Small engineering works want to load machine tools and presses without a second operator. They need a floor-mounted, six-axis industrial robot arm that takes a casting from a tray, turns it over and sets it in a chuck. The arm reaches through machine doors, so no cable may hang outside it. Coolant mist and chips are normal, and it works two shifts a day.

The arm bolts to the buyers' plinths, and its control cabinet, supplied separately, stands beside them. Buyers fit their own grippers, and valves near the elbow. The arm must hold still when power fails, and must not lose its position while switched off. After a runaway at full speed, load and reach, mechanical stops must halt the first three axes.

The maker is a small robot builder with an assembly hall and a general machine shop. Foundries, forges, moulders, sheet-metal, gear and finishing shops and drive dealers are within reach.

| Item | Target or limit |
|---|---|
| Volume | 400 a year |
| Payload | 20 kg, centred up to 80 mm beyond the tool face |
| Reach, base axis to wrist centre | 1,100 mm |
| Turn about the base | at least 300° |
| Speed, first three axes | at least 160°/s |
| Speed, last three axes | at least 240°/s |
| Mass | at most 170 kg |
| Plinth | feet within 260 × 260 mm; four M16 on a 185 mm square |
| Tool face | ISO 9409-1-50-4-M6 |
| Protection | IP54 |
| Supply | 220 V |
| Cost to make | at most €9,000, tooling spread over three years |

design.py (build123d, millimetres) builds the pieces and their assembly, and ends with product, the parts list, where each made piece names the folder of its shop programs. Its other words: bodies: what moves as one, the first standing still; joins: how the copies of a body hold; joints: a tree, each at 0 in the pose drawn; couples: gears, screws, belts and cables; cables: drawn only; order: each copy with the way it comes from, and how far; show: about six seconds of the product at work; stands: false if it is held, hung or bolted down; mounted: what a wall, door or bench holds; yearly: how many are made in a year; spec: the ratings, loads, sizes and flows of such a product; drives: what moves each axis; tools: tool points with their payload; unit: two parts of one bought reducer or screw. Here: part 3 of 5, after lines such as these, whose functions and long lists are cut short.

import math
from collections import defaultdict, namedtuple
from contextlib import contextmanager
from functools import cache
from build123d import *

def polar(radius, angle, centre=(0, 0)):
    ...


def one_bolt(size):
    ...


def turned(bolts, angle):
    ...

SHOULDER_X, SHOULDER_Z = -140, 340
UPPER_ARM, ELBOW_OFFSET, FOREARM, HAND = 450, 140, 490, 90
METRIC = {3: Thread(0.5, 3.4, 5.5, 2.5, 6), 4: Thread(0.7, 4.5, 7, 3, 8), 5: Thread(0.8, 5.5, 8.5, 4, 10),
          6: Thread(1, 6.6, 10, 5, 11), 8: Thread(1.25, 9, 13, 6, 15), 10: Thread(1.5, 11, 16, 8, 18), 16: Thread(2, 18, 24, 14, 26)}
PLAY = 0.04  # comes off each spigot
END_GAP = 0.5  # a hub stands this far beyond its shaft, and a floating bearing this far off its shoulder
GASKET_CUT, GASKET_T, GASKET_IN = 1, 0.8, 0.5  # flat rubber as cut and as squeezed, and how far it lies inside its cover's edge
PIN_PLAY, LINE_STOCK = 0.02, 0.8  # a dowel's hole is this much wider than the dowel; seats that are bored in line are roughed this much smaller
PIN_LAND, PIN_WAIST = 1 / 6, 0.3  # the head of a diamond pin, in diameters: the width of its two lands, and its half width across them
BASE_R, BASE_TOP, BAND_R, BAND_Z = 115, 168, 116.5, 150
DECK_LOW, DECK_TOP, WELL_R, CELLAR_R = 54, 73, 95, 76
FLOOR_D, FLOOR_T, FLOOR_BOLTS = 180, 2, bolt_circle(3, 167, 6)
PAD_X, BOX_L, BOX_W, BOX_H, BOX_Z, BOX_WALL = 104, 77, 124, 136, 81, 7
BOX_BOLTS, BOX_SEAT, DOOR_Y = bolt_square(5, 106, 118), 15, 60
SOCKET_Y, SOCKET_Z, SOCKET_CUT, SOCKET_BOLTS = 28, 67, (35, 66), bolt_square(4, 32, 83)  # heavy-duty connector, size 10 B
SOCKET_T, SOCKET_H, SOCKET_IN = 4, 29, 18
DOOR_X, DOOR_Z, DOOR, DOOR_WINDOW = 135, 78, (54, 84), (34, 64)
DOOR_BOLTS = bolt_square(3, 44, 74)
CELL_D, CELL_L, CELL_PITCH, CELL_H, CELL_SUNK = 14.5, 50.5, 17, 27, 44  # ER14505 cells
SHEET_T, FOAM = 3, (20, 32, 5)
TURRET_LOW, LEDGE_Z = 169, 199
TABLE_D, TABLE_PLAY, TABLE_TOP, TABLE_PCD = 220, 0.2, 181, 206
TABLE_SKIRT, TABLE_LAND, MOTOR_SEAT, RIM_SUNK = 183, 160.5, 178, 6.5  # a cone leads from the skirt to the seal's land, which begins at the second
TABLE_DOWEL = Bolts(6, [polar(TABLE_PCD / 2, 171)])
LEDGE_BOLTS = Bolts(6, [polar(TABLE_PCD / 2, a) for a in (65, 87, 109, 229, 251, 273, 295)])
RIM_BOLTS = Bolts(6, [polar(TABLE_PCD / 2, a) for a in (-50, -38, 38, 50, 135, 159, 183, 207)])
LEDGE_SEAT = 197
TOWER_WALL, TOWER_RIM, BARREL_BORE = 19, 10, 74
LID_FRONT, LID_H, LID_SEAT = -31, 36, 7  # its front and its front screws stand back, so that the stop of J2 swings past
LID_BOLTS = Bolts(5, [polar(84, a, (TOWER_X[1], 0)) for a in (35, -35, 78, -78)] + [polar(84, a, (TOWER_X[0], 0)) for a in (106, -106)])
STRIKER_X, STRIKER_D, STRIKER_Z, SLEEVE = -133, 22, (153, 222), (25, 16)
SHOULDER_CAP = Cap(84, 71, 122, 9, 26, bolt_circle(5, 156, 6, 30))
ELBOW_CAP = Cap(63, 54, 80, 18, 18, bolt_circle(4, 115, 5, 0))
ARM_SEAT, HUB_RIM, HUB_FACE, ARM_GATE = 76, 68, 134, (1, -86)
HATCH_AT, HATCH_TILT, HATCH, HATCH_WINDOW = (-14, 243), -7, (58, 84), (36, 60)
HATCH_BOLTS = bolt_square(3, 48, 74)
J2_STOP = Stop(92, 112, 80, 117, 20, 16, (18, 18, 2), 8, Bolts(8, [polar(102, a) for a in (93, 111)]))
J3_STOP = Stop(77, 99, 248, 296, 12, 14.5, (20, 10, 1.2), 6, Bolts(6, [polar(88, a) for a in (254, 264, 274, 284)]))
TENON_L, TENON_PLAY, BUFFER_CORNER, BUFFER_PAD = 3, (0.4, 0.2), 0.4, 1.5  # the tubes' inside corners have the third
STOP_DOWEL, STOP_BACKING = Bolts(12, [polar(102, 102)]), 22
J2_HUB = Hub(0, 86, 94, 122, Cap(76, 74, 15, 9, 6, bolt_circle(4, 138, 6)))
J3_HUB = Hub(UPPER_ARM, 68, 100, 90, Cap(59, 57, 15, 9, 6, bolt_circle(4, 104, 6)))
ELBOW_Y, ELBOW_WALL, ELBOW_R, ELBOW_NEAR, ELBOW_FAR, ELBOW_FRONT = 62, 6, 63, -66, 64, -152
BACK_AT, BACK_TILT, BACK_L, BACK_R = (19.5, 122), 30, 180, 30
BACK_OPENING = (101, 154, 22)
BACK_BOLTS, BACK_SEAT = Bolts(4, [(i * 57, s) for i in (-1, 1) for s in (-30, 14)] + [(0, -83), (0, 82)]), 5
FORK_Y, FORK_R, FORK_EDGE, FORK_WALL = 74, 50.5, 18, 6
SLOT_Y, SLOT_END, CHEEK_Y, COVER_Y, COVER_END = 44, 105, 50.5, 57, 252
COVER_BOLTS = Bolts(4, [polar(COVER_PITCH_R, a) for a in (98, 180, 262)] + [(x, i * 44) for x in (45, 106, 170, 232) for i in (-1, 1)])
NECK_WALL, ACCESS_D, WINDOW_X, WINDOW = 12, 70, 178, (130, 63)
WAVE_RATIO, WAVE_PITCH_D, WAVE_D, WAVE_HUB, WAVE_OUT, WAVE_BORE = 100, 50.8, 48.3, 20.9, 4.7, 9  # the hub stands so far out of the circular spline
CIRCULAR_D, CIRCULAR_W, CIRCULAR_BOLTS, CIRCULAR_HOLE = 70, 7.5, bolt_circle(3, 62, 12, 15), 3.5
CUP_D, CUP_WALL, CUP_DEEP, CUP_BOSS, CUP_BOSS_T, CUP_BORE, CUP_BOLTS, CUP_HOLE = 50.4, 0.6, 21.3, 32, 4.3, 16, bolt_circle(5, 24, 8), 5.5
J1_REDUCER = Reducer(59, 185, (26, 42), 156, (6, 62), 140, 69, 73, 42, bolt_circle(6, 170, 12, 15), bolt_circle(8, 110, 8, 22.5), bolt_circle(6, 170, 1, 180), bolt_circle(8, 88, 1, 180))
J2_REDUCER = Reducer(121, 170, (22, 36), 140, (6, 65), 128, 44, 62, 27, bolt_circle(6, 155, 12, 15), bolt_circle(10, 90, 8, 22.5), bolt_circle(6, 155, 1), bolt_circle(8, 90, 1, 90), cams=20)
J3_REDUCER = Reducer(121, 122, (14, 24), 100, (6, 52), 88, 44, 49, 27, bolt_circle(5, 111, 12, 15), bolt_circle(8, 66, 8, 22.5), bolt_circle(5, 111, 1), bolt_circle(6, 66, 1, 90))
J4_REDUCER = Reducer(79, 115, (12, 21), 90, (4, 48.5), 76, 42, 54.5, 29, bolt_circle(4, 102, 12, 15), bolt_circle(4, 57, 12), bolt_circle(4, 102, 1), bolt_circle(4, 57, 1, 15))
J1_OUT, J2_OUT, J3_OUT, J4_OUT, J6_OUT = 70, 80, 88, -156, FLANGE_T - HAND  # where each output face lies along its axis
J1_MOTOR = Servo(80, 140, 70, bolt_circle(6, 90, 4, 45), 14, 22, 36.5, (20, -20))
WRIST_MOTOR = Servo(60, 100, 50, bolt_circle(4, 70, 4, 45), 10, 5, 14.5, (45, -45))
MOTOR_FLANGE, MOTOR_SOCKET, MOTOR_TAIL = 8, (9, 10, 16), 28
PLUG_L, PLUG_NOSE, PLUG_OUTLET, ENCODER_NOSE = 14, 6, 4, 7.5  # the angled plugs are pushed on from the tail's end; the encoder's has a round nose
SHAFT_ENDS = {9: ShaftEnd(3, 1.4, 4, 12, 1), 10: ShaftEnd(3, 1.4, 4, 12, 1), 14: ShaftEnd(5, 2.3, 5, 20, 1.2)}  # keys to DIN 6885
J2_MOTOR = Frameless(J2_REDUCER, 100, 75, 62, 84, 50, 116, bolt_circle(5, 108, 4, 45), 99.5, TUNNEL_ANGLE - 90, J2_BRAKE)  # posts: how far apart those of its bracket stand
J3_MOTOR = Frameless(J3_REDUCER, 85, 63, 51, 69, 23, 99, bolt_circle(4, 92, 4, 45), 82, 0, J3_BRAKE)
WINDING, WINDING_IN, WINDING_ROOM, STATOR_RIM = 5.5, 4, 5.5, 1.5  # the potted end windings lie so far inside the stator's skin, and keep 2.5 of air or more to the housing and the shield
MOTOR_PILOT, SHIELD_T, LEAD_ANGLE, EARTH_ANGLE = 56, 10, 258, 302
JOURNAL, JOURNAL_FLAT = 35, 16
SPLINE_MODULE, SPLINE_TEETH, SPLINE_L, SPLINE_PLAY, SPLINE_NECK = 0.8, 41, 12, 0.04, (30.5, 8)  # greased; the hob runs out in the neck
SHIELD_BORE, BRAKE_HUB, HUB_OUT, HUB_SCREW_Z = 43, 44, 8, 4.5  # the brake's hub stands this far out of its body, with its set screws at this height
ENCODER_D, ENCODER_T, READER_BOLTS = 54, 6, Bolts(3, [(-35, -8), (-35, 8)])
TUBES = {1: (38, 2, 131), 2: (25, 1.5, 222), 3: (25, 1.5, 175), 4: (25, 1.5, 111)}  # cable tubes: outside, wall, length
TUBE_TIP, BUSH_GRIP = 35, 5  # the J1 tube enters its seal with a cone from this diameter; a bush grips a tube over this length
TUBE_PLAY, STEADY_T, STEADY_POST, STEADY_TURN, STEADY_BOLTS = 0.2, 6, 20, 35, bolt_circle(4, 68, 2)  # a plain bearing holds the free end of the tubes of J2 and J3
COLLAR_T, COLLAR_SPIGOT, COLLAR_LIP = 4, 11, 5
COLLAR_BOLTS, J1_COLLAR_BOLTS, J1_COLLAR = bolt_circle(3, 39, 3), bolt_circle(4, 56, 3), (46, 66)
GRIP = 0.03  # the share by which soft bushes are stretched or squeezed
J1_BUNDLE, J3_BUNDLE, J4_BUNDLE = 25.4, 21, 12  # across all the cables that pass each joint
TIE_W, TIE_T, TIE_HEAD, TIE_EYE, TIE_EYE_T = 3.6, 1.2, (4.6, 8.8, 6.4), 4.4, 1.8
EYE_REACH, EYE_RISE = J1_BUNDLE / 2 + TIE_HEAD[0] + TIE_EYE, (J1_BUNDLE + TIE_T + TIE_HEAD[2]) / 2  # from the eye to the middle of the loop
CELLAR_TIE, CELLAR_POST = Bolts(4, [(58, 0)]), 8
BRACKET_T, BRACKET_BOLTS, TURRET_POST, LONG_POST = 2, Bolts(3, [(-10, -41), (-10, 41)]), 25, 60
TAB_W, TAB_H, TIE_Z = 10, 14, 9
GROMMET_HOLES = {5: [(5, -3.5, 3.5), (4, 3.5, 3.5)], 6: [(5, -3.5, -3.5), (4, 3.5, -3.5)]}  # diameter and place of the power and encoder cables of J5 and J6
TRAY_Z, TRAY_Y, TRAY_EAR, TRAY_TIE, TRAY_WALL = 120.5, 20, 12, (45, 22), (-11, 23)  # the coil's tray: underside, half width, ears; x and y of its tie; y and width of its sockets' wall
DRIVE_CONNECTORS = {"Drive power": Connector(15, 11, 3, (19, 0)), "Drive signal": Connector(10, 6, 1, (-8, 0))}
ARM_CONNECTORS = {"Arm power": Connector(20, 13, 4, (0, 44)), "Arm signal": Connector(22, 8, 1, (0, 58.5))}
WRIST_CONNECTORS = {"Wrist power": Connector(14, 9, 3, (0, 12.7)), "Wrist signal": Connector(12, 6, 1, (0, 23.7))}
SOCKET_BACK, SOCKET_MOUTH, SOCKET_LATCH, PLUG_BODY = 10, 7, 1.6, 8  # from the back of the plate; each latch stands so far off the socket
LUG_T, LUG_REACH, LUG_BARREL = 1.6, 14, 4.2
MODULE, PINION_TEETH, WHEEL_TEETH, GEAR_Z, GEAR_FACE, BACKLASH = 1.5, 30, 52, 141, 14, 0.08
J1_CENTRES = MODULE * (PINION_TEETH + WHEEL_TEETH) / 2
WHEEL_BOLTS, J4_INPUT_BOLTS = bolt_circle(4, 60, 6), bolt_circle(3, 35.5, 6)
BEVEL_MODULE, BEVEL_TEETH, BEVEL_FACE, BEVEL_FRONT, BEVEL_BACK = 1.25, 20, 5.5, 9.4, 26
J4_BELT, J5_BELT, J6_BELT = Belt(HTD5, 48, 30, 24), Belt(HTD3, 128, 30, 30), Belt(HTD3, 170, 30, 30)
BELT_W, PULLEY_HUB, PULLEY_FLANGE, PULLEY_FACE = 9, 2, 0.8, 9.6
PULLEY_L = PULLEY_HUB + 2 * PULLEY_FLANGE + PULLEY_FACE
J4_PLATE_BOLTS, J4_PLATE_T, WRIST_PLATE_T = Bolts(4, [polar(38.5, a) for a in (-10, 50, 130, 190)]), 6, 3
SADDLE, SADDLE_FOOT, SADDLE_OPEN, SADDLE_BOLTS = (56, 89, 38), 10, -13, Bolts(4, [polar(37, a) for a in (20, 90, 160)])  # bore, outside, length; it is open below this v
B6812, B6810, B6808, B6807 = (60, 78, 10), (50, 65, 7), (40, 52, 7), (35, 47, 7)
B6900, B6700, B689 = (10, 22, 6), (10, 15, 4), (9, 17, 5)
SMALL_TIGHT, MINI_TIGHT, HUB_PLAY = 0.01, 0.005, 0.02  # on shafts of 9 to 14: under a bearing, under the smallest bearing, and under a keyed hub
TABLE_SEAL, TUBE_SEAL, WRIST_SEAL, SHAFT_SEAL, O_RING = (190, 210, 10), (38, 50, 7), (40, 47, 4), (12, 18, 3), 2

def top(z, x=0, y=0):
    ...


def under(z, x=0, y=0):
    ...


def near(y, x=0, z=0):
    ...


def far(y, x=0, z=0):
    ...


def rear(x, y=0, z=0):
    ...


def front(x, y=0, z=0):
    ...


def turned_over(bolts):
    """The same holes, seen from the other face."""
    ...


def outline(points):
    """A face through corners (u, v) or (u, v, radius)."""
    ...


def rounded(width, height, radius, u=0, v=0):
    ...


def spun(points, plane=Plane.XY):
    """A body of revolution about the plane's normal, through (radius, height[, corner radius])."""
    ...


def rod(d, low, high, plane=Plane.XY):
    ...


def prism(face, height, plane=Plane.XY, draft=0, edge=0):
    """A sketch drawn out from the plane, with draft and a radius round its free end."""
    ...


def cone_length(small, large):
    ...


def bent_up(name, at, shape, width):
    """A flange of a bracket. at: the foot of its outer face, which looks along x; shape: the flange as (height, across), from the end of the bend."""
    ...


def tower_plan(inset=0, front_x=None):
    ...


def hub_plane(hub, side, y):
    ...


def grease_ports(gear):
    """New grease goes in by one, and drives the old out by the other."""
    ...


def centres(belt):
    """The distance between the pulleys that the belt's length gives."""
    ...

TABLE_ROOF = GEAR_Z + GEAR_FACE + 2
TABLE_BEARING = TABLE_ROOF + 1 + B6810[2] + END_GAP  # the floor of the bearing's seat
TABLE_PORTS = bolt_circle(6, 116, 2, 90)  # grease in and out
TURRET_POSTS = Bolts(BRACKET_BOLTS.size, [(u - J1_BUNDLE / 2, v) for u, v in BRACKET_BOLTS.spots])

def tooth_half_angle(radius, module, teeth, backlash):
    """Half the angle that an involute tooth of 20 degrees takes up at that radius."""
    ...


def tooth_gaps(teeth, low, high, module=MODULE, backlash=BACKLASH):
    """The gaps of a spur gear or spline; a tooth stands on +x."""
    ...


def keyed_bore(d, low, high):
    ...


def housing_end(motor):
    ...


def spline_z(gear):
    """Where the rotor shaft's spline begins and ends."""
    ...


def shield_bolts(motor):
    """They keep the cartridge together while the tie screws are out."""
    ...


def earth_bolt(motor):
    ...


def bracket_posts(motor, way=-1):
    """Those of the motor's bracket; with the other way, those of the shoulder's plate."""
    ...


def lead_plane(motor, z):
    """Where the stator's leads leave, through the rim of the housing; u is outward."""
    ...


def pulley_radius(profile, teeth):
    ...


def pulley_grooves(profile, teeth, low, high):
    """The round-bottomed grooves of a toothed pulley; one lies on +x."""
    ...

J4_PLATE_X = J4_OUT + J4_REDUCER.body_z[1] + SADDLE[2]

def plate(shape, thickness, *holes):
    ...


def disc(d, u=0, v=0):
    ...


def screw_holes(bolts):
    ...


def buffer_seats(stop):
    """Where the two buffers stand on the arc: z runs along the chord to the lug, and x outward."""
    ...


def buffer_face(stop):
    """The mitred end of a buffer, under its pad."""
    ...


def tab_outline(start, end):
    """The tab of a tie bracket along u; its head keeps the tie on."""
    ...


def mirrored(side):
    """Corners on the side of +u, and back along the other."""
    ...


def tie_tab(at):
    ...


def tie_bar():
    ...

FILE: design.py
def make_tie_bracket():
    with BuildPart() as bracket:
        add(tie_bar())
        tie_tab(Location())
    return bracket.part


def cut_outs(connectors, at=Location()):
    """The sockets snap into these from the back."""
    return [at * rounded(kind.width + 2 * SOCKET_LATCH + 0.2, kind.height + 0.2, 0.3, *kind.at) for kind in connectors.values()]


def drive_row(motor):
    """The line of a motor's two sockets on its bracket."""
    return Pos(0, 6 - motor.stator / 2)


def bracket_plate(motor):
    (_, (u, v)), edge = bracket_posts(motor).spots, drive_row(motor).position.Y - 8
    bar = [(u + 4, v - 4, 4), (u + 4, v + 4, 4), (TAB_W / 2, v + 4, 1), (TAB_W / 2, -J3_BUNDLE / 2 - 2 * BRACKET_T)]
    return plate(outline(mirrored(bar) + [(-18, v - 4, 2), (-18, edge, 4), (31, edge, 4), (31, v - 4, 2)]), BRACKET_T, *screw_holes(bracket_posts(motor)), *cut_outs(DRIVE_CONNECTORS, drive_row(motor)))


def motor_bracket(motor):
    """It carries the motor's two sockets, and the tie that holds the harness where it leaves the tube."""
    with BuildPart() as bracket:
        add(bracket_plate(motor))
        tie_tab(Pos(0, -J3_BUNDLE / 2) * Rot(0, 0, 90))
    return bracket.part


def make_j2_motor_bracket():
    return motor_bracket(J2_MOTOR)


def make_j3_motor_bracket():
    return motor_bracket(J3_MOTOR)


def make_shoulder_plate():
    """It carries the sockets that the arm's harness is plugged into."""
    posts = bracket_posts(J2_MOTOR, 1)
    (u, v), edge = posts.spots[1], ARM_CONNECTORS["Arm signal"].at[1] + 7.5
    side = [(u + 4, v - 4, 4), (u + 4, v + 6, 4), (17, 46, 4), (17, edge, 4)]
    return plate(outline([(20, 30, 10), (u - 8, v - 4, 6)] + mirrored(side) + [(8 - u, v - 4, 6), (-20, 30, 10)]), BRACKET_T, *screw_holes(posts), *cut_outs(ARM_CONNECTORS))


TRAY_X, TRAY_BOLTS = J4_PLATE_X + J4_PLATE_T, [at for at in J4_PLATE_BOLTS.spots if at[1] < 0]
TRAY_WALL_AT = Pos(TRAY_TIE[0], TRAY_WALL[0]) * Rot(0, 0, -90)


def tray_floor():
    (x, y), (wall_y, wall_w), bend, ear = TRAY_TIE, TRAY_WALL, 2 * BRACKET_T, TRAY_BOLTS[0][0]
    side = [(TRAY_X + bend, ear - TRAY_EAR / 2), (TRAY_X + bend + 3, ear - TRAY_EAR / 2), (TRAY_X + bend + 3, -ear + TRAY_EAR / 2), (TRAY_X + bend, -ear + TRAY_EAR / 2), (TRAY_X + bend, -ear - TRAY_EAR / 2),
            (TRAY_X + 14, -ear - TRAY_EAR / 2, 4), (TRAY_X + 40, -TRAY_Y, 10), (x - wall_w / 2 - 3, -TRAY_Y, 2), (x - wall_w / 2 - 3, wall_y + bend + 3, 1), (x - wall_w / 2, wall_y + bend + 3, 1),
            (x - wall_w / 2, wall_y + bend), (x + wall_w / 2, wall_y + bend), (x + wall_w / 2, y - 8, 3)]
    finger = [(x + v, y + u, *r) for u, v, *r in tab_outline(-8, TAB_H - TIE_Z)]
    back = [(x - wall_w / 2, y - 8, 1), (x - wall_w / 2, TRAY_Y, 2), (TRAY_X + 40, TRAY_Y, 10), (TRAY_X + 14, ear + TRAY_EAR / 2, 4), (TRAY_X + bend, ear + TRAY_EAR / 2)]
    return plate(outline(side + finger + back), BRACKET_T)


def make_coil_tray():
    """It keeps the slack of J4 off the motor, and carries its tie and the two sockets of the forearm's harness. Its ears lie under the lower screws of the motor's plate."""
    upright = lambda height, width: outline([(2 * BRACKET_T, -width / 2), (height, -width / 2, 3), (height, width / 2, 3), (2 * BRACKET_T, width / 2)])
    with BuildPart() as tray:
        add(tray_floor())
        bent_up("wall for the sockets", TRAY_WALL_AT, upright(WRIST_CONNECTORS["Wrist signal"].at[1] + 6, TRAY_WALL[1]).cut(*cut_outs(WRIST_CONNECTORS, Rot(0, 0, -90))).face(), TRAY_WALL[1])
        for y, z in TRAY_BOLTS:
            height = ELBOW_OFFSET + z - TRAY_Z
            bent_up("ear", Pos(TRAY_X, y) * Rot(0, 0, 180), upright(height + 5, TRAY_EAR).cut(disc(METRIC[J4_PLATE_BOLTS.size].hole, height)).face(), TRAY_EAR)
    return tray.part


# ---- Gaskets
def gasket(shape, opening, bolts):
    """Flat rubber under a cover; it keeps a rim round each screw."""
    return plate(shape, GASKET_CUT, opening.cut(*[disc(METRIC[bolts.size].hole + 4, *at) for at in bolts.spots]).face(), *screw_holes(bolts))


def inset(width, height, radius):
    return rounded(width - 2 * GASKET_IN, height - 2 * GASKET_IN, radius - GASKET_IN)


def ring_gasket(rim, bolts):
    outside = rim - GASKET_IN
    return gasket(disc(2 * outside), disc(4 * math.hypot(*bolts.spots[0]) - 2 * outside), bolts)


def make_shoulder_gasket():
    return ring_gasket(SHOULDER_CAP.rim, SHOULDER_CAP.bolts)


def make_elbow_gasket():
    return ring_gasket(ELBOW_CAP.rim, ELBOW_CAP.bolts)


def make_lower_hub_gasket():
    return ring_gasket(J2_HUB.cover.rim, J2_HUB.cover.bolts)


def make_upper_hub_gasket():
    return ring_gasket(J3_HUB.cover.rim, J3_HUB.cover.bolts)


def make_floor_gasket():
    return ring_gasket(FLOOR_D / 2, FLOOR_BOLTS)


def make_lid_gasket():
    return gasket(tower_plan(GASKET_IN, LID_FRONT), tower_plan(TOWER_RIM + 0.5, LID_FRONT), LID_BOLTS)


def make_rear_gasket():
    return gasket(inset(2 * ELBOW_Y, BACK_L - 2, BACK_R), rounded(*BACK_OPENING), BACK_BOLTS)


def make_forearm_gasket():
    loop = lambda r, end, corner: outline([(-r, -r, r), (end, -r, corner), (end, r, corner), (-r, r, r)])
    return gasket(loop(FORK_R - 1.5, COVER_END - 1, 2), loop(FORK_R - 7, COVER_END - 6, 6), COVER_BOLTS)


def make_box_gasket():
    return gasket(inset(BOX_W, BOX_H, 7), rounded(BOX_W - 2 * BOX_WALL, BOX_H - 2 * BOX_WALL, 4), BOX_BOLTS)


def make_hatch_gasket():
    return gasket(inset(*HATCH, 5), rounded(*HATCH_WINDOW, 8), HATCH_BOLTS)


def make_door_gasket():
    return gasket(inset(*DOOR, 4), rounded(*DOOR_WINDOW, 6), DOOR_BOLTS)


# ---- Bought: screws and small standard parts
def hexagon(across):
    return outline([polar(across / math.sqrt(3), 30 + 60 * k) for k in range(6)])


def shank(d, length):
    return [(0, -length), (0.39 * d, -length), (d / 2, 0.12 * d - length), (d / 2, 0)]


def make_screw(d, length):
    head = METRIC[d].head / 2
    with BuildPart() as screw:
        add(spun(shank(d, length) + [(head, 0), (head, 0.9 * d), (head - 0.1 * d, d), (0, d)]))
        add(prism(hexagon(METRIC[d].key), 0.55 * d, under(d)), mode=Mode.SUBTRACT)
    return screw.part


def make_button_screw(d, length):
    head, key, height = {3: (5.7, 2, 1.65), 4: (7.6, 2.5, 2.2), 8: (14, 5, 4.4)}[d]
    with BuildPart() as screw:
        add(spun(shank(d, length) + [(head / 2, 0), (head / 2, 0.15 * height), (0.34 * head, height, 0.25 * head), (0, height)]))
        add(prism(hexagon(key), 0.6 * height, under(height)), mode=Mode.SUBTRACT)
    return screw.part


def make_set_screw(d, length):
    with BuildPart() as screw:
        add(spun(shank(d, length) + [(0, 0)]))
        add(prism(hexagon(d / 2), d / 2, under(0)), mode=Mode.SUBTRACT)
    return screw.part


def make_dowel(d):
    with BuildPart() as dowel:
        Cylinder(d / 2, 2 * d, align=(Align.CENTER, Align.CENTER, Align.MIN))
        chamfer(dowel.edges().filter_by(GeomType.CIRCLE), 0.1 * d)
    return dowel.part


def make_diamond_pin(d):
    """Its round shank is pressed in up to z = 0. Its head is ground away to two lands on y, so that it clocks a reducer and leaves the centring to the spigot."""
    foot, head, edge = (d + SMALL_TIGHT) / 2, (d - PIN_PLAY) / 2, 0.1 * d
    land = Vector(PIN_LAND * d / 2, head)
    relief = outline([(land.X, land.Y), (PIN_WAIST * d, 0), (land.X, -land.Y), (d, -land.Y), (d, land.Y)])
    with BuildPart() as pin:
        add(spun([(0, -d), (foot - edge, -d), (foot, edge - d), (foot, 0), (head, 0), (head, d - edge), (head - edge, d), (0, d)]))
        add([prism(relief, d).rotate(Axis.Z, turn) for turn in (0, 180)], mode=Mode.SUBTRACT)
    return pin.part


def make_striker_sleeve():
    with BuildPart() as sleeve:
        add(ring(STRIKER_D * (1 - GRIP), SLEEVE[0], 0, SLEEVE[1], 0.5))
    return sleeve.part


def ring(inner, outer, low, high, edge=0):
    return spun([(inner / 2, low, edge * (inner > 0)), (outer / 2, low, edge), (outer / 2, high, edge), (inner / 2, high, edge * (inner > 0))])


def make_washer(inner, outer, thickness):
    with BuildPart() as washer:
        add(ring(inner, outer, 0, thickness))
    return washer.part


def post_thread(d, length):
    return min(2 * d, length - 3)


def make_standoff(d, length):
    with BuildPart() as standoff:
        add([prism(hexagon(METRIC[d].head), length), rod(d, -2 * d, 0)])
        add(rod(d, length - post_thread(d, length), length), mode=Mode.SUBTRACT)
    return standoff.part


def make_key():
    return plate(rounded(3, 8, 1.5), 3)


def make_bearing_ring(bearing, outer):
    inside, outside, width = bearing
    wall = 0.16 * (outside - inside) if bearing == B6900 else max((outside - inside) / 4 - 0.9, 0.8)
    with BuildPart() as race:
        add(ring(inside + 2 * wall + 0.1 if outer and bearing == B6900 else outside - 2 * wall, outside, 0, width, 0.3) if outer else ring(inside, inside + 2 * wall, 0, width, 0.3))
    return race.part


def make_lip_seal(shaft, outside, width):
    r, h = shaft / 2, (outside - shaft) / 2
    with BuildPart() as seal:
        add(spun([(r + a * h, b * width) for a, b in ((0.2, 0), (0.93, 0), (1, 0.1), (1, 0.9), (0.93, 1), (0.72, 1), (0.72, 0.28), (0.4, 0.28), (0.45, 0.95), (0.25, 0.95), (0, 0.72), (0.2, 0.28))]))
    return seal.part


def o_ring_bore(gear):
    return gear.body - 1.5 * O_RING  # the groove squeezes the cord by a quarter


def make_o_ring(inside, thick):
    with BuildPart() as cord:
        Torus((inside + thick) / 2, thick / 2)
    return cord.part


def make_access_plug():
    with BuildPart() as plug:
        ribs = [(ACCESS_D / 2 + out, z + rise) for z in (0.5, 3) for out, rise in ((-1, 0), (1, 0.4), (1, 0.9), (-1, 2.2))]  # they take up the cored hole's scatter
        add(spun([(0, 0), (ACCESS_D / 2 - 1, 0), *ribs, (ACCESS_D / 2 - 1, 5.5), (ACCESS_D / 2 - 5, 5.5), (ACCESS_D / 2 - 5, 2.5), (0, 2.5)]))
    return plug.part


def make_cell():
    with BuildPart() as cell:
        add(spun([(0, 0), (CELL_D / 2, 0, 0.6), (CELL_D / 2, CELL_L, 0.6), (0, CELL_L)]))
    return cell.part


def make_foam_pad():
    return plate(rounded(*FOAM[:2], 2), FOAM[2])


def make_tube_bush(tube):
    """Pushed over the free end of a cable tube, which is z = 0; its round lip keeps the cables off the edge."""
    r, wall, length = tube[0] / 2, tube[1], BUSH_GRIP + cone_length(TUBE_TIP, tube[0]) * (tube == TUBES[1])
    with BuildPart() as bush:
        add(spun([(r * (1 - GRIP), -length), (r + 1.2, -length), (r + 1.2, 1.5, 0.7), (r - wall - 0.2, 1.5, 1), (r - wall - 0.2, 0), (r * (1 - GRIP), 0)]))
    return bush.part


def collar_lining(tube):
    d, wall, _ = tube
    return rod((d - wall) * (1 + GRIP), -COLLAR_LIP, 0).fuse(ring(0, d + 2.4, 0, 1.5, 0.5))


def make_collar_bush(tube):
    r = tube[0] / 2 - tube[1] - 0.2
    with BuildPart() as bush:
        add(collar_lining(tube))
        add(spun([(0, -COLLAR_LIP), (r, -COLLAR_LIP), (r, -1), (r + 1.5, 1.5), (0, 1.5)]), mode=Mode.SUBTRACT)
    return bush.part


def make_grommet():
    with BuildPart() as grommet:
        add(collar_lining(TUBES[4]))
        add([rod(size, -COLLAR_LIP, 1.5, top(0, u, v)) for pair in GROMMET_HOLES.values() for size, u, v in pair], mode=Mode.SUBTRACT)
    return grommet.part


def make_cable_tie(bundle):
    """Drawn round a bracket's tab and the bundle that lies against it."""
    r, corner = bundle / 2, Vector(-BRACKET_T - bundle / 2, TAB_W / 2)
    touch = polar(r, math.degrees(math.atan2(corner.Y, corner.X) - math.acos(r / corner.length)))
    points = [(touch[0], -touch[1]), (corner.X, -corner.Y), (corner.X, corner.Y), touch]
    loop = Wire([Edge.make_line(a, b) for a, b in zip(points, points[1:])] + [Edge.make_three_point_arc(touch, (r, 0), points[0])])
    with BuildPart() as tie:
        extrude(top(-TIE_W / 2) * Face(loop.offset_2d(TIE_T), [loop]), TIE_W, dir=(0, 0, 1))
        add(prism(rounded(TIE_HEAD[2], TIE_W + 2.4, 1), TIE_HEAD[0], front(corner.X)))
    return tie.part


def make_eye_tie():
    """Its eye lies on z = 0; the bundle runs along y."""
    loop = lambda r: outline([(EYE_REACH + i * r, EYE_RISE + k * r, r * (i + k > -2)) for i, k in ((-1, -1), (1, -1), (1, 1), (-1, 1))])
    with BuildPart() as tie:
        add(prism(loop(J1_BUNDLE / 2 + TIE_T).cut(loop(J1_BUNDLE / 2)).face(), TIE_W, near(TIE_W / 2)))
        add([prism(rounded(*TIE_HEAD[:2], 1, TIE_EYE + TIE_HEAD[0] / 2), TIE_HEAD[2]), rod(2 * TIE_EYE, 0, TIE_EYE_T), prism(rounded(6, 6, 0, 3), TIE_EYE_T)])
        add(rod(TIE_EYE, 0, TIE_EYE_T), mode=Mode.SUBTRACT)
    return tie.part


def make_ring_terminal():
    barrel = rear(0, 0, LUG_BARREL / 2)
    with BuildPart() as terminal:
        add([prism(outline([(-4, -4, 4), (4, -4), (8, -1.5), (8, 1.5), (4, 4), (-4, 4, 4)]), LUG_T), rod(LUG_BARREL, 6, LUG_REACH, barrel)])
        add([rod(4.3, 0, LUG_T), rod(2.6, 8, LUG_REACH, barrel)], mode=Mode.SUBTRACT)
    return terminal.part


def make_socket(male):
    """A bulkhead housing of size 10 B with its insert and its two locking levers. Coding pins stand on one diagonal of the male insert, and on the other of the female."""
    face = SOCKET_H - (10 if male else 1)
    cheek = outline([(8, 9, 4), (22, 9, 5), (37.5, 17, 2), (37.5, 25, 2), (24, 21, 3), (20, 31, 2.5), (13, 31, 2.5)])
    with BuildPart() as socket:
        add([prism(rounded(43, 93, 4), SOCKET_T), prism(rounded(43, 71, 4), SOCKET_H - 4), prism(rounded(39, 67, 3), SOCKET_H)])
        add(prism(rounded(36, 64, 2), 12, under(SOCKET_H)), mode=Mode.SUBTRACT)
        add([prism(rounded(33, 62, 4), SOCKET_IN, under(0)), prism(rounded(27, 57, 2), face)])
        add([rod(1.6 if male else 2, SOCKET_H - 10, SOCKET_H - 1, top(0, (i - 2.5) * 4, (k - 3) * 7)) for i in range(6) for k in range(7)], mode=Mode.ADD if male else Mode.SUBTRACT)
        add([rod(3, SOCKET_H - 12, SOCKET_H, top(0, way * (16 if male else -16), way * 28)) for way in (-1, 1)])
        lever = [prism(cheek, 2.5, rear(x)) for x in (-24, 21.5)] + [prism(rounded(2, 7, 0, 36.5, 20.5), 48, rear(-24))] + [rod(7, -26, -24, rear(0, 15, 14)), rod(7, 24, 26, rear(0, 15, 14))]
        add(lever + [part.rotate(Axis.Z, 180) for part in lever])
        add(rods(SOCKET_BOLTS, 0, SOCKET_T, METRIC[4].hole), mode=Mode.SUBTRACT)
    return socket.part


def connector_nose(kind):
    """A power plug's contacts stand in cells, between the socket's walls. One cut corner keys the plug."""
    x, y = kind.width / 2 - 1, kind.height / 2 - 1
    nose = prism(outline([(-x, -y), (x, -y), (x, y - 1.5), (x - 1.5, y), (-x, y)]), PLUG_NOSE, top(-PLUG_NOSE))
    walls = [prism(rounded(0.8, 2 * y, 0, x * (2 * k / kind.cells - 1)), PLUG_NOSE, under(0)) for k in range(1, kind.cells)]
    return nose.cut(*walls) if walls else nose


def make_harness_socket(kind):
    """Its two ribs lie on the back of the plate, at z = 0, and a latch at each end catches on the front."""
    x, root = kind.width / 2 + SOCKET_LATCH, 1 - SOCKET_BACK
    latch = outline([(x - 2, root), (x, root), (x, BRACKET_T), (x + 0.6, BRACKET_T), (x - 0.2, BRACKET_T + 3), (x - 0.8, BRACKET_T + 3), (x - 0.8, root + 2), (x - 2, root + 2)])
    with BuildPart() as socket:
        add([prism(rounded(kind.width, kind.height, 1), SOCKET_BACK + SOCKET_MOUTH, top(-SOCKET_BACK)), prism(rounded(kind.width - 2, kind.height + 3, 0), 1.5, under(0))])
        add([prism(latch, 4, near(2)).rotate(Axis.Z, turn) for turn in (0, 180)])
        add(connector_nose(kind).moved(Pos(0, 0, SOCKET_MOUTH)), mode=Mode.SUBTRACT)
    return socket.part


def make_harness_plug(kind):
    with BuildPart() as plug:
        add([prism(rounded(kind.width, kind.height, 1), PLUG_BODY, edge=0.5), connector_nose(kind)])
    return plug.part


def rods(bolts, low, high, d=None):
    return [rod(d or bolts.size, low, high, top(0, *at)) for at in bolts.spots]


def female(bolts, mouth, end):
    return [{"male": False, "d": bolts.size, "pitch": METRIC[bolts.size].pitch, "from": [*at, mouth], "to": [*at, end]} for at in bolts.spots]


def keyed_end(d, low, high):
    """A shaft's end with its key, and a thread for the screw that holds the hub on."""
    end = SHAFT_ENDS[d]
    key = prism(rounded(end.key - 0.02, high - low - 1, end.key / 2 - 0.01, 0, (low + high) / 2), end.keyway + 0.8, rear(d / 2 - 1))
    return rod(d - HUB_PLAY, low, high).fuse(key).cut(rod(end.screw, high - 2.4 * end.screw, high))


def end_thread(d, high):
    return female(one_bolt(SHAFT_ENDS[d].screw), high, high - 2.4 * SHAFT_ENDS[d].screw)


def flatted(low, high):
    return rod(JOURNAL, low, high).cut(prism(rounded(8, JOURNAL, 0, JOURNAL_FLAT + 4), high - low, top(low)))


def back_wall(gear):
    return gear.body_z[1] - (12 if gear.bore else 6)


def race(gear, room=0):
    return rod(gear.output + 4 + room, gear.body_z[0] + 3 - room, gear.body_z[0] + 8 + room)


def input_core(gear, room=0):
    wall = back_wall(gear)
    return ring(0, gear.input - PLAY + room, wall - gear.cams - 5 - room, gear.input_z, 0.3).fuse(rod(gear.input + 8 + room, wall - gear.cams - room, wall - 0.1 + room))


def groove_z(gear):
    return gear.flange_z[1] + 10


BACK_THREADS = {J2_REDUCER.body: turned(J2_MOTOR.ties, J2_MOTOR.turn), J3_REDUCER.body: J3_MOTOR.ties, J4_REDUCER.body: SADDLE_BOLTS}
INPUT_THREADS = {J1_REDUCER.body: WHEEL_BOLTS, J4_REDUCER.body: J4_INPUT_BOLTS}
CYCLOIDAL, DIRECT = (J1_REDUCER, J2_REDUCER, J3_REDUCER, J4_REDUCER), (J2_REDUCER, J3_REDUCER)


def make_reducer_case(gear):
    low, high = gear.body_z
    with BuildPart() as case:
        add([ring(0, gear.body - PLAY, low, high, 0.5), ring(0, gear.flange, *gear.flange_z, 0.5)])
        add([rod(gear.output + 0.06, low, back_wall(gear)), race(gear, 0.1), rod(gear.input + 0.06, low, high)], mode=Mode.SUBTRACT)
        add(rods(gear.case_bolts, *gear.flange_z, METRIC[gear.case_bolts.size].hole), mode=Mode.SUBTRACT)
        add(rods(gear.case_pins, gear.flange_z[1] - gear.case_pins.size, gear.flange_z[1]), mode=Mode.SUBTRACT)
        if gear in CYCLOIDAL:
            add(ring(o_ring_bore(gear), gear.flange, groove_z(gear) - 0.7 * O_RING, groove_z(gear) + 0.7 * O_RING), mode=Mode.SUBTRACT)
        if gear in DIRECT:
            add(rod(MOTOR_PILOT, high - 2.5, high), mode=Mode.SUBTRACT)
        if gear.body in BACK_THREADS:
            add(rods(BACK_THREADS[gear.body], high - 10.5, high), mode=Mode.SUBTRACT)
    return case.part


def make_reducer_output(gear):
    with BuildPart() as output:
        add([ring(0, gear.output - PLAY, 0, back_wall(gear) - 0.1, 0.5), race(gear)])
        add([input_core(gear, 0.1)] + rods(gear.output_bolts, 0, 2 * gear.output_bolts.size + 3) + rods(gear.output_pins, 0, gear.output_pins.size + END_GAP), mode=Mode.SUBTRACT)
        if gear.bore:
            add(rod(gear.bore, 0, gear.input_z), mode=Mode.SUBTRACT)
        if gear in DIRECT:
            add(rods(grease_ports(gear), 0, back_wall(gear), 5), mode=Mode.SUBTRACT)
    return output.part


def input_tip(gear):
    return gear.input_z + BEVEL_BACK - BEVEL_FRONT - END_GAP


def make_reducer_input(gear):
    with BuildPart() as shaft:
        add(input_core(gear))
        if gear.bore:
            add(rod(gear.bore, 0, gear.input_z), mode=Mode.SUBTRACT)
        else:
            add(keyed_end(WRIST_MOTOR.shaft, gear.input_z, input_tip(gear)))
            add(rod(4, input_tip(gear) - 9.6, input_tip(gear)), mode=Mode.SUBTRACT)
        if gear in DIRECT:
            low, high = spline_z(gear)
            add(rod(SPLINE_MODULE * (SPLINE_TEETH + 2.15), low - END_GAP, high).cut(*tooth_gaps(SPLINE_TEETH, low - END_GAP, high, SPLINE_MODULE, 0)), mode=Mode.SUBTRACT)
            add([rod(SPLINE_MODULE * (SPLINE_TEETH - 2), low - END_GAP, high), rod(JOURNAL + 1, high, gear.input_z)], mode=Mode.SUBTRACT)
        if gear.body in INPUT_THREADS:
            add(rods(INPUT_THREADS[gear.body], gear.input_z - 10.5, gear.input_z), mode=Mode.SUBTRACT)
    return shaft.part


# ---- Bought: the cup set of J5, from the circular spline's face on the cup's side. Its fine teeth and its balls are undrawn
def make_circular_spline():
    with BuildPart() as spline:
        add(ring(WAVE_PITCH_D + 0.1, CIRCULAR_D, 0, CIRCULAR_W, 0.5))
        add(rods(CIRCULAR_BOLTS, 0, CIRCULAR_W, CIRCULAR_HOLE), mode=Mode.SUBTRACT)
    return spline.part


def make_flexspline():
    r, hub, low = CUP_D / 2, CUP_BOSS / 2, CUP_WALL / 2 - CUP_DEEP
    inside = r - 1.5 * CUP_WALL
    with BuildPart() as cup:
        add(spun([(CUP_BORE / 2, -CUP_DEEP), (hub, -CUP_DEEP), (hub, low), (inside + CUP_WALL, low, 2), (inside + CUP_WALL, -CUP_WALL), (r, 0), (r, CIRCULAR_W), (inside, CIRCULAR_W),
                  (inside, low + CUP_WALL, 2 - CUP_WALL), (hub, low + CUP_WALL), (hub, CUP_BOSS_T - CUP_DEEP), (CUP_BORE / 2, CUP_BOSS_T - CUP_DEEP)]))
        add(rods(CUP_BOLTS, -CUP_DEEP, CUP_BOSS_T - CUP_DEEP, CUP_HOLE), mode=Mode.SUBTRACT)
    return cup.part


def make_wave_generator():
    with BuildPart() as generator:
        add([ring(0, WAVE_D, 0, CIRCULAR_W - 0.3, 0.3), rod(WAVE_HUB, 0, CIRCULAR_W + WAVE_OUT)])
        add(keyed_bore(WAVE_BORE, 0, CIRCULAR_W + WAVE_OUT), mode=Mode.SUBTRACT)
    return generator.part


# ---- Bought: motors, brakes and encoders
def motor_socket(motor, k):
    """The face of the power socket (0) or the encoder's (1)."""
    angle = motor.sockets[k]
    return Plane((*polar(motor.side / 2 - 2 + MOTOR_SOCKET[0], angle), MOTOR_TAIL - motor.length), (0, 0, 1), (*polar(1, angle), 0))


def plug_plane(motor, k):
    """The mouth of that socket, which looks toward the tail; u is outward."""
    socket = motor_socket(motor, k)
    return Plane(socket.from_local_coords((-MOTOR_SOCKET[2] / 2, 0, -MOTOR_SOCKET[0] / 2)), socket.z_dir, (0, 0, -1))


def plug_nose(k):
    """The power plug's (0) is square with a cut corner, the encoder's (1) round with a flat: neither enters the other's socket."""
    shape = (disc(ENCODER_NOSE) & rounded(10, 10, 0, -2)).face() if k else outline([(-3, -3.5), (3, -3.5), (3, 1.5), (1, 3.5), (-3, 3.5)])
    return prism(shape, PLUG_NOSE, top(-PLUG_NOSE))


def servo_plug(k):
    with BuildPart() as plug:
        add([prism(rounded(*MOTOR_SOCKET[:2], 1.5), PLUG_L, edge=1), plug_nose(k)])
    return plug.part


def make_motor_plug():
    return servo_plug(0)


def make_encoder_plug():
    return servo_plug(1)


def armature(motor, room=0):
    return rod(motor.side / 2 + room, -motor.length / 2 - room, room - 12).fuse(rod(motor.shaft + 4 + room, -13, motor.shoulder))


def make_servo_case(motor):
    corners = 2 * math.hypot(*motor.bolts.spots[0]) + 10
    with BuildPart() as case:
        add(prism((rounded(motor.side, motor.side, 0) & disc(corners)).face(), MOTOR_FLANGE, under(0)))
        add(spun([(0, -motor.length), (motor.side / 2 - 5, -motor.length, 3), (motor.side / 2 - 5, 20 - motor.length), (motor.side / 2 - 2, 20 - motor.length), (motor.side / 2 - 2, -1), (0, -1)]))
        add(rod(motor.pilot - PLAY, 0, 2.5))
        add([prism(rounded(MOTOR_SOCKET[2], MOTOR_SOCKET[1], 1.5), -MOTOR_SOCKET[0] - 2, motor_socket(motor, k)) for k in (0, 1)])
        add([armature(motor, 0.1)] + rods(motor.bolts, -MOTOR_FLANGE, 0, METRIC[6].hole if motor == J1_MOTOR else None), mode=Mode.SUBTRACT)
        add([plug_nose(k).moved(Location(plug_plane(motor, k))) for k in (0, 1)], mode=Mode.SUBTRACT)
    return case.part


def make_servo_shaft(motor):
    end = SHAFT_ENDS[motor.shaft]
    with BuildPart() as shaft:
        add([armature(motor), keyed_end(motor.shaft, motor.shoulder, motor.reach)])
        add(rod(end.screw, motor.reach - 2.4 * end.screw, motor.reach), mode=Mode.SUBTRACT)
    return shaft.part


def make_stator(motor):
    low, high = motor.stack_z, motor.stack_z + motor.stack
    with BuildPart() as stator:
        add([ring(motor.gap, motor.stator, low, high, 0.3), ring(motor.gap + 3, motor.stator - 2 * WINDING_IN, low - WINDING, high + WINDING)])
        add(prism(rounded(13, 11, 2, -3.5), WINDING - 1.5, lead_plane(motor, high + 1.5)))  # where the leads leave the potting
    return stator.part


def make_rotor(motor):
    with BuildPart() as rotor:
        add(ring(motor.rotor, motor.gap - 1.2, motor.stack_z - 2, motor.stack_z + motor.stack + 2, 0.3))
    return rotor.part


def steady_posts():
    return turned(STEADY_BOLTS, STEADY_TURN)


def make_brake_body(brake):
    """A spigot centres it in the end shield, and a register on its back sets the gap of the encoder's reader."""
    with BuildPart() as body:
        add([rod(brake.d, 0, brake.thick), ring(0, SHIELD_BORE - PLAY, -2.5, 0.5, 0.3), rod(ENCODER_D + 1, 0, brake.thick + 1.5), prism(rounded(8, 8, 1, *brake.terminal), 4, top(brake.thick))])
        add([rod(JOURNAL + 4, -2.5, 2), rod(brake.disc + 0.4, 1.9, 6.1), rod(BRAKE_HUB + 1, 2, brake.thick + 1.5)], mode=Mode.SUBTRACT)
        add(rods(brake.bolts, 0, brake.thick, METRIC[4].hole) + rods(READER_BOLTS, brake.thick - 10, brake.thick) + rods(steady_posts(), brake.thick - 10, brake.thick), mode=Mode.SUBTRACT)
    return body.part


def set_screw_seats(z):
    """Where two set screws bear on the rotor shaft: on its flat."""
    return [rear(JOURNAL_FLAT - HUB_PLAY, 0, z), far((JOURNAL - HUB_PLAY) / 2, 0, z)]


def set_threads(d, z, outside):
    return [{"male": False, "d": d, "pitch": METRIC[d].pitch, "from": xyz(seat.z_dir * outside / 2 + Vector(0, 0, z)), "to": xyz(seat.origin)} for seat in set_screw_seats(z)]


def make_brake_disc(brake):
    """The disc with its hub, whose nose rests on the bearing's inner ring."""
    nose, end = B6807[2] - 1 - SHIELD_T, brake.thick + HUB_OUT
    with BuildPart() as friction:
        add([rod(JOURNAL + 3, nose, 2), rod(brake.disc, 2, 6), rod(BRAKE_HUB, 6, end)])
        add([rod(JOURNAL, nose, 2), flatted(2, end)] + [rod(4, -1, 10, seat) for seat in set_screw_seats(brake.thick + HUB_SCREW_Z)], mode=Mode.SUBTRACT)
    return friction.part


def make_encoder_ring():
    """It rests on the end of the brake's hub."""
    with BuildPart() as scale:
        add(rod(ENCODER_D, HUB_OUT, HUB_OUT + ENCODER_T))
        add([flatted(HUB_OUT, HUB_OUT + ENCODER_T)] + [rod(3, -1, 15, seat) for seat in set_screw_seats(HUB_OUT + ENCODER_T / 2)], mode=Mode.SUBTRACT)
    return scale.part


def make_encoder_reader():
    with BuildPart() as reader:
        add(prism(rounded(16, 24, 2, -32), HUB_OUT + ENCODER_T))
        add([rod(ENCODER_D + 1, 0, HUB_OUT + ENCODER_T)] + rods(READER_BOLTS, 0, HUB_OUT + ENCODER_T, METRIC[3].hole), mode=Mode.SUBTRACT)
    return reader.part


# ---- Bought: pulleys, belts and mitre gears
def clamp_z(motor):
    """Where the washer lies in a pulley: just beyond the shaft's end."""
    return motor.reach - motor.shoulder + END_GAP


def make_pulley(belt, motor):
    r, low = pulley_radius(belt.profile, belt.driver), PULLEY_HUB + PULLEY_FLANGE
    with BuildPart() as pulley:
        add(rod(2 * r, low, low + PULLEY_FACE))
        add(pulley_grooves(belt.profile, belt.driver, low, low + PULLEY_FACE), mode=Mode.SUBTRACT)
        add([rod(motor.shaft + 3.5, 0, PULLEY_HUB), rod(round(2 * r + 4), PULLEY_HUB, low), rod(round(2 * r + 4), low + PULLEY_FACE, PULLEY_L)])
        add([keyed_bore(motor.shaft, 0, PULLEY_L), rod(SHAFT_ENDS[motor.shaft].washer + 1, clamp_z(motor), PULLEY_L)], mode=Mode.SUBTRACT)
    return pulley.part

def belt_lie(belt):
    """The pitch radii of the driven pulley, at the origin, and of the driver, on +x; the slope of the runs, and their length."""
    r1, r2 = (teeth * belt.profile.pitch / (2 * math.pi) for teeth in (belt.driven, belt.driver))
    slope = math.asin((r1 - r2) / centres(belt))
    return r1, r2, slope, centres(belt) * math.cos(slope)


def belt_point(belt, s, h):
    """The point that lies s along the loop, clockwise from the top of the driven pulley, and h outside the pitch line."""
    r1, r2, a, run = belt_lie(belt)
    wrap, end = r2 * (math.pi - 2 * a), (centres(belt), 0)
    upper = 90 - math.degrees(a)
    if s < run:
        return polar(s, upper - 90, polar(r1 + h, upper))
    if s < run + wrap:
        return polar(r2 + h, upper - math.degrees((s - run) / r2), end)
    if s < 2 * run + wrap:
        return polar(s - run - wrap, -upper - 90, polar(r2 + h, -upper, end))
    return polar(r1 + h, -upper - math.degrees((s - 2 * run - wrap) / r1))


def pulley_turns(belt):
    """How far the driven pulley and the driver are turned, so that their grooves take the belt's teeth."""
    r1, r2, a, run = belt_lie(belt)
    upper = 90 - math.degrees(a)
    return upper + 180 / belt.driven, upper - math.degrees((belt.profile.pitch / 2 - run) % belt.profile.pitch / r2)


def make_belt(belt):
    shape, (r1, r2, a, _) = belt.profile, belt_lie(belt)
    tooth = [(u * shape.groove, -shape.land - h * shape.depth) for u, h in ((-0.45, 0), (-0.4, 0.5), (-0.17, 0.9), (0.17, 0.9), (0.4, 0.5), (0.45, 0))]
    inside = Wire.make_polygon([belt_point(belt, (k + 0.5) * shape.pitch + u, h) for k in range(belt.teeth) for u, h in tooth])
    upper, end = 90 - math.degrees(a), (centres(belt), 0)
    arcs = [[polar(r1 + shape.back, t) for t in (upper, 180, -upper)], [polar(r2 + shape.back, t, end) for t in (upper, 0, -upper)]]
    back = Wire([Edge.make_three_point_arc(*arc) for arc in arcs] + [Edge.make_line(arcs[0][k], arcs[1][k]) for k in (0, 2)])
    with BuildPart() as loop:
        extrude(top(-BELT_W / 2) * Face(back, [inside]), BELT_W, dir=(0, 0, 1))
    return loop.part


def make_mitre_gear():
    """Its apex is the origin, and a tooth stands on +x."""
    r, m = BEVEL_MODULE * BEVEL_TEETH / 2, BEVEL_MODULE
    cone, slant = r * math.sqrt(2), math.sqrt(0.5)
    toe, teeth = 1 - BEVEL_FACE / cone, BEVEL_TEETH * math.sqrt(2)
    heel = lambda h: (r + h * slant, r - h * slant)
    flank = lambda h: (cone + h) * math.radians(180 / teeth - tooth_half_angle(cone + h, m, teeth, BACKLASH))
    points = [Vector(heel(h)[0], way * flank(h), heel(h)[1]) for way in (1, -1) for h in (-1.25 * m, -0.6 * m, 0, 0.6 * m, 1.3 * m)[::way]]
    gap = Solid.make_loft([Wire.make_polygon([p * size for p in points]) for size in (toe - 0.1, 1.1)], ruled=True)
    with BuildPart() as gear:
        add(spun([(0, BEVEL_FRONT), (heel(-1.3 * m)[0] * toe, BEVEL_FRONT), tuple(c * toe for c in heel(m)), heel(m), heel(-2.8 * m), (10, BEVEL_BACK - 0.5), (6.75, BEVEL_BACK - 0.5), (6.75, BEVEL_BACK), (0, BEVEL_BACK)]))
        add([gap.rotate(Axis.Z, (k + 0.5) * 360 / BEVEL_TEETH) for k in range(BEVEL_TEETH)], mode=Mode.SUBTRACT)
        add(keyed_bore(B6900[0], BEVEL_FRONT, BEVEL_BACK), mode=Mode.SUBTRACT)
    return gear.part


# ---- Where each copy stands, the body that it moves with, and the order in which the copies go together
# Every screw goes in with threadlocker. Reducer flanges, the turret's seat on the turntable, tube collars, shims, the cup carrier, the bearing cap, the sockets and the grease plugs are bedded in sealant, which is undrawn
PLACES, BODIES, JOINS, ORDER, PLUGS = defaultdict(list), defaultdict(list), [], [], {}
BENCHES = [ORDER]
WORLD = Location()
SHOULDER = Pos(SHOULDER_X, 0, SHOULDER_Z)
ELBOW = SHOULDER * Pos(0, 0, UPPER_ARM)
WRIST = ELBOW * Pos(-FOREARM, 0, ELBOW_OFFSET)
FLIP = Rot(180, 0, 0)


def on(frame, plane):
    return frame * Location(plane)


def up(z, turn=0):
    return Pos(0, 0, z) * Rot(0, 0, turn)


def xyz(vector):
    return [round(c, 3) + 0.0 for c in vector]


def copy_of(name, body, at):
    PLACES[name].append(at)
    BODIES[body].append(f"{name}-{len(PLACES[name])}")
    return BODIES[body][-1]


def step(copies, at, travel):
    """The copies come along the z of that frame: from above, or from below if the travel is negative."""
    BENCHES[-1].append({"put": copies, "from": xyz(at.z_axis.direction * math.copysign(1, travel)), "travel": abs(travel)})
    return copies[0]


def put(name, body, at, travel=30, way=None, points=((0, 0),)):
    return step([copy_of(name, body, at * Pos(*point)) for point in points], way or at, travel)


def unit(name, at, travel, **bodies):
    """The parts of one bought unit, each on its own body."""
    copies = [copy_of(f"{name} {part}", body, at) for part, body in bodies.items()]
    step(copies, at, travel)
    return copies


def screws(body, at, bolts, length, kind="Screw", sunk=2):
    put(f"{kind} M{bolts.size}x{length}", body, at, length + sunk, points=bolts.spots)


def laid(name, body, at, how):
    BENCHES[-1].append({"put": [copy_of(name, body, at)], "in_place": how})
    return BODIES[body][-1]


def join(a, b, how):
    JOINS.append([a, b, how])


@contextmanager
def aside(name, at, travel):
    """What is put inside is built on the bench, and then goes in as one."""
    BENCHES.append([])
    yield
    ORDER.append({"group": name, "steps": BENCHES.pop()})
    step([f"@{name}"], at, travel)


def bearing(name, at, travel, shaft, housing, on_shaft="press"):
    inner, outer = unit(name, at, travel, inner=shaft[0], outer=housing[0])
    join(inner, shaft[1], on_shaft)
    join(outer, housing[1], "glue")


def fit_dowels(body, holder, face, pins, travel):
    """They are pressed into the holder until half of each stands out of that face."""
    for point in pins.spots:
        join(put(f"Dowel {pins.size}", body, face * Pos(*point, -pins.size), travel), holder, "press")


def fit_pins(body, holder, face, pins):
    """Diamond pins are pressed into that face of the holder, with their lands square to the radius."""
    for u, v in pins.spots:
        join(put(f"Diamond pin {pins.size}", body, face * Pos(u, v) * up(0, math.degrees(math.atan2(v, u))), 15), holder, "press")


def fit_reducer(name, gear, at, housing, link, rotor, turn=0):
    """A reducer with the pin that clocks its case. The pin of its output stands in the link, so that no press bears on the main bearings."""
    case, output, shaft = (copy_of(f"{name} reducer {part}", body, at * up(0, angle)) for part, body, angle in (("case", housing, 0), ("output", link, 0), ("input", rotor, turn)))
    step([case, output, shaft], at, 30)
    fit_pins(housing, case, at * up(gear.flange_z[1]), gear.case_pins)
    if gear in CYCLOIDAL:
        laid(f"{name} O-ring", housing, at * up(groove_z(gear)), "opened")


def set_screws(d, length, body, at, z):
    for seat in set_screw_seats(z):
        put(f"Set screw M{d}x{length}", body, on(at, seat) * up(length), length + 4)


def hub_screw(d, body, at):
    """The washer and screw that hold a hub on its shaft."""
    size = SHAFT_ENDS[d].screw
    put(f"Washer M{size}", body, at, 8)
    screws(body, at * up(SHAFT_ENDS[d].washer_t), one_bolt(size), *((8, "Button screw") if size == 4 else (12,)))


def fit_pulley(name, motor, body, at):
    put(name, body, at)
    hub_screw(motor.shaft, body, at * up(clamp_z(motor)))


def fit_motor(name, body, rotor, at, turn):
    step([copy_of(f"{name} case", body, at), copy_of(f"{name} shaft", rotor, at * up(0, turn))], at, 30)


def plug_motor(axis, case, body, at, motor):
    for k, name in enumerate(("Motor plug", "Encoder plug")):
        join(put(name, body, on(at, plug_plane(motor, k)), PLUG_NOSE + 1), case, "press")
        PLUGS[axis, k] = PLACES[name][-1]


def fit_tube(axis, collar, body, at, travel, bolts, length):
    """A cable tube in its collar, with soft bushes at both ends; the collar of J4 gets its grommet with the cables."""
    (d, _, reach), end = TUBES[axis], at * up(COLLAR_T - COLLAR_LIP) * FLIP
    with aside(f"J{axis} tube", at, travel):
        holder, tube = put(collar, body, at), put(f"J{axis} cable tube", body, end)
    screws(body, at * up(COLLAR_T), bolts, length)
    join(holder, tube, "glue")
    if axis != 4:
        join(put(f"Collar bush {d}", body, at * up(COLLAR_T), 8), holder, "press")
    join(put(f"Tube bush {d}", body, end * up(reach), 12), tube, "press")


def fit_sockets(connectors, body, at, holder):
    for name, kind in connectors.items():
        join(put(f"{name} socket", body, at * Pos(*kind.at), -SOCKET_BACK), holder, "snap")


def plug_in(connectors, body):
    """Each plug goes into the next free socket of its kind."""
    for name in connectors:
        k = len(PLACES[f"{name} plug"])
        join(put(f"{name} plug", body, PLACES[f"{name} socket"][k] * up(SOCKET_MOUTH), PLUG_NOSE + 1), f"{name} socket-{k + 1}", "press")


def plate_z(motor):
    return housing_end(motor) + SHIELD_T + LONG_POST


def fit_plate(name, body, at, motor, way, connectors, row=Location()):
    """A plate with its sockets, on two posts on a motor's end shield."""
    posts, seat = bracket_posts(motor, way), at * up(plate_z(motor))
    put("Long post", body, seat * up(-LONG_POST), 10, points=posts.spots)
    with aside(name, seat, 25):
        fit_sockets(connectors, body, seat * row, put(name, body, seat))
    screws(body, seat * up(BRACKET_T), posts, 6)


def fit_tie(name, body, at, holder):
    join(laid(name, body, at, "tied"), holder, "tie")


def fit_earth(body, at, bolts, length=8, turn=-90):
    put("Ring terminal", body, at * Pos(*bolts.spots[0]) * up(0, turn), 8)
    screws(body, at * up(LUG_T), bolts, length)


def fit_drive(name, motor, face, housing, link, lengths):
    """A hollow reducer from the far side; then its motor with brake and encoder, as one, from the cap's side."""
    gear, rotor, end, at = motor.reducer, f"{name} rotor", housing_end(motor), face * up(0, motor.turn)
    brake, encoder = at * up(end + SHIELD_T), at * up(end + SHIELD_T + motor.brake.thick)
    with aside(f"{name} reducer", face, -80):
        fit_reducer(name, gear, face, housing, link, rotor, motor.turn)
    screws(housing, face * up(gear.flange_z[0]) * FLIP, gear.case_bolts, lengths[0])
    with aside(f"{name} motor", at, 130):
        can = put(f"{name} motor housing", housing, at)
        bearing("Bearing 6807", at * up(gear.body_z[1]), 90, (rotor, f"{name} rotor shaft-1"), (housing, can))
        shaft = put(f"{name} rotor shaft", rotor, at, 110)
        stator, magnets = unit(f"{name} motor", at, 120, stator=housing, rotor=rotor)
        join(stator, can, "glue")
        join(magnets, shaft, "glue")
        bearing("Bearing 6807", at * up(end - 1), 50, (rotor, shaft), (housing, f"{name} end shield-1"))
        put(f"{name} end shield", housing, at * up(end), 50)
        screws(housing, brake, shield_bolts(motor), 16)
        fit_earth(housing, brake, earth_bolt(motor), 20, EARTH_ANGLE - 90)
        unit(f"{name} brake", brake, 45, body=housing, disc=rotor)
        set_screws(4, 6, rotor, encoder, HUB_SCREW_Z)
        screws(housing, encoder, motor.brake.bolts, 30)
        unit("Encoder", encoder, 15, ring=rotor, reader=housing)
        set_screws(3, 8, rotor, encoder, HUB_OUT + ENCODER_T / 2)
        screws(housing, encoder * up(HUB_OUT + ENCODER_T), READER_BOLTS, 20)
        put("Steady post", housing, encoder, 10, points=steady_posts().spots)
        put("Tube steady", housing, encoder * up(STEADY_POST, STEADY_TURN), 10)
        screws(housing, encoder * up(STEADY_POST + STEADY_T), steady_posts(), 12)
    screws(housing, brake, motor.ties, lengths[1])
    return at


def close_hub(axis, hub, gear, length, travel):
    """Bolts the upper arm to a reducer's output, and fits the tube that the cables twist in."""
    wall = on(SHOULDER, hub_plane(hub, far, hub.wall))
    screws("upper arm", wall, gear.output_bolts, length)
    put("Grease plug", "upper arm", wall, 10, points=grease_ports(gear).spots)
    fit_tube(axis, "Hub tube collar", "upper arm", wall, travel, COLLAR_BOLTS, 10)


def fit_cover(name, gasket, body, at, travel, bolts, seat, length, kind="Screw"):
    put(gasket, body, at, travel)
    put(name, body, at * up(GASKET_T), travel)
    screws(body, at * up(GASKET_T + seat), bolts, length, kind)


def fit_cap(name, gasket, body, at, travel, cap, length):
    fit_cover(name, gasket, body, at, travel, cap.bolts, cap.seat, length)


# J1: the reducer and its centre gear hang under the turret, and are lowered into the base; the motor comes through the top of the tower
J1_AT, J1_MOTOR_AT = up(J1_OUT), Pos(J1_CENTRES, 0, MOTOR_SEAT) * Rot(0, 180, 0)
fit_pins("base", put("Base", "base", WORLD), J1_AT, J1_REDUCER.output_pins)
join(put("Table seal", "base", up(BASE_TOP - TABLE_SEAL[2] - 0.5), 15), "Base-1", "press")
with aside("turret", WORLD, 120):
    fit_reducer("J1", J1_REDUCER, J1_AT, "turret", "base", "J1 input")
    put("Centre gear", "J1 input", up(GEAR_Z))
    screws("J1 input", up(GEAR_Z + GEAR_FACE - 4.5), WHEEL_BOLTS, 16)
    bearing("Bearing 6810", up(TABLE_ROOF + 1), 12, ("J1 input", "Centre gear-1"), ("turret", "Turntable-1"))
    put("Turntable", "turret", WORLD, 60)
    screws("turret", on(J1_AT, under(J1_REDUCER.flange_z[0])), J1_REDUCER.case_bolts, 25)
    join(put("Tube seal", "turret", on(WORLD, under(TABLE_BEARING + 1 + TUBE_SEAL[2])), -20), "Turntable-1", "press")
    put("Grease plug", "turret", up(TABLE_TOP), 10, points=TABLE_PORTS.spots)
    fit_dowels("turret", "Turntable-1", up(TABLE_TOP), TABLE_DOWEL, 15)
    put("Turret post", "turret", up(TABLE_TOP), 10, points=TURRET_POSTS.spots)
    put("Tie bracket", "turret", Pos(-J1_BUNDLE / 2, 0, TABLE_TOP + TURRET_POST), 20)
    screws("turret", up(TABLE_TOP + TURRET_POST + BRACKET_T), TURRET_POSTS, 6)
    put("Turret", "turret", WORLD, 60)
    screws("turret", up(LEDGE_SEAT), LEDGE_BOLTS, 25, sunk=8)
    screws("turret", on(WORLD, under(TURRET_LOW + RIM_SUNK)), turned_over(RIM_BOLTS), 16, sunk=8)
    join(put("Striker", "turret", on(WORLD, under(STRIKER_Z[1], STRIKER_X)), 50), "Turret-1", "press")
    join(put("Striker sleeve", "turret", on(WORLD, under(STRIKER_Z[0] + SLEEVE[1], STRIKER_X))), "Striker-1", "press")
screws("base", on(WORLD, under(DECK_LOW)), J1_REDUCER.output_bolts, 30)
fit_tube(1, "J1 tube collar", "base", on(WORLD, under(DECK_LOW)), 190, J1_COLLAR_BOLTS, 10)
put("Cellar post", "base", on(WORLD, under(DECK_LOW)), 12, points=CELLAR_TIE.spots)
with aside("J1 motor", WORLD, 160):
    fit_motor("J1 motor", "turret", "J1 motor", J1_MOTOR_AT, 180 / PINION_TEETH)
    put("Pinion", "J1 motor", J1_MOTOR_AT * up(J1_MOTOR.shoulder, 180 / PINION_TEETH))
    hub_screw(J1_MOTOR.shaft, "J1 motor", J1_MOTOR_AT * up(J1_MOTOR.shoulder + GEAR_FACE + 1))
screws("turret", Pos(J1_CENTRES, 0, MOTOR_SEAT + MOTOR_FLANGE), J1_MOTOR.bolts, 16)

# J2 and the upper arm
J2_AT, J3_AT = on(SHOULDER, near(J2_OUT)), on(ELBOW, near(J3_OUT))
J2_MOTOR_AT = fit_drive("J2", J2_MOTOR, J2_AT, "turret", "upper arm", (25, 100))
with aside("upper arm", J2_AT, -40):
    put("Upper arm", "upper arm", SHOULDER)
    for face, gear in ((J2_AT, J2_REDUCER), (J3_AT, J3_REDUCER)):
        fit_pins("upper arm", "Upper arm-1", face, gear.output_pins)
    for name, hub, stop, length in (("J2", J2_HUB, J2_STOP, 25), ("J3", J3_HUB, J3_STOP, 16)):
        seat = on(SHOULDER, hub_plane(hub, near, ARM_SEAT))
        arc = put(f"{name} stop", "upper arm", seat, 15)
        screws("upper arm", seat * up(stop.thick - stop.sunk), stop.bolts, length, sunk=stop.sunk)
        for tenon in buffer_seats(stop):
            tube = put(f"{name} buffer", "upper arm", on(seat, tenon), TENON_L + 1)
            join(tube, arc, "glue")
            join(put(f"{name} buffer pad", "upper arm", on(seat, tenon) * buffer_face(stop), 4), tube, "glue")
    fit_dowels("upper arm", "J2 stop-1", on(SHOULDER, near(ARM_SEAT)), STOP_DOWEL, 35)
close_hub(2, J2_HUB, J2_REDUCER, 30, 280)
fit_plate("J2 motor bracket", "turret", J2_MOTOR_AT, J2_MOTOR, -1, DRIVE_CONNECTORS, drive_row(J2_MOTOR))

# The elbow with the drives of J3 and J4
J4_AT = on(ELBOW, rear(J4_OUT, 0, ELBOW_OFFSET))
J4_PLATE_AT = J4_AT * up(J4_PLATE_X - J4_OUT)
J4_MOTOR_AT = J4_PLATE_AT * Pos(0, -centres(J4_BELT), J4_PLATE_T) * Rot(0, 180, 0)
J4_TURNS = [turn - 90 for turn in pulley_turns(J4_BELT)]
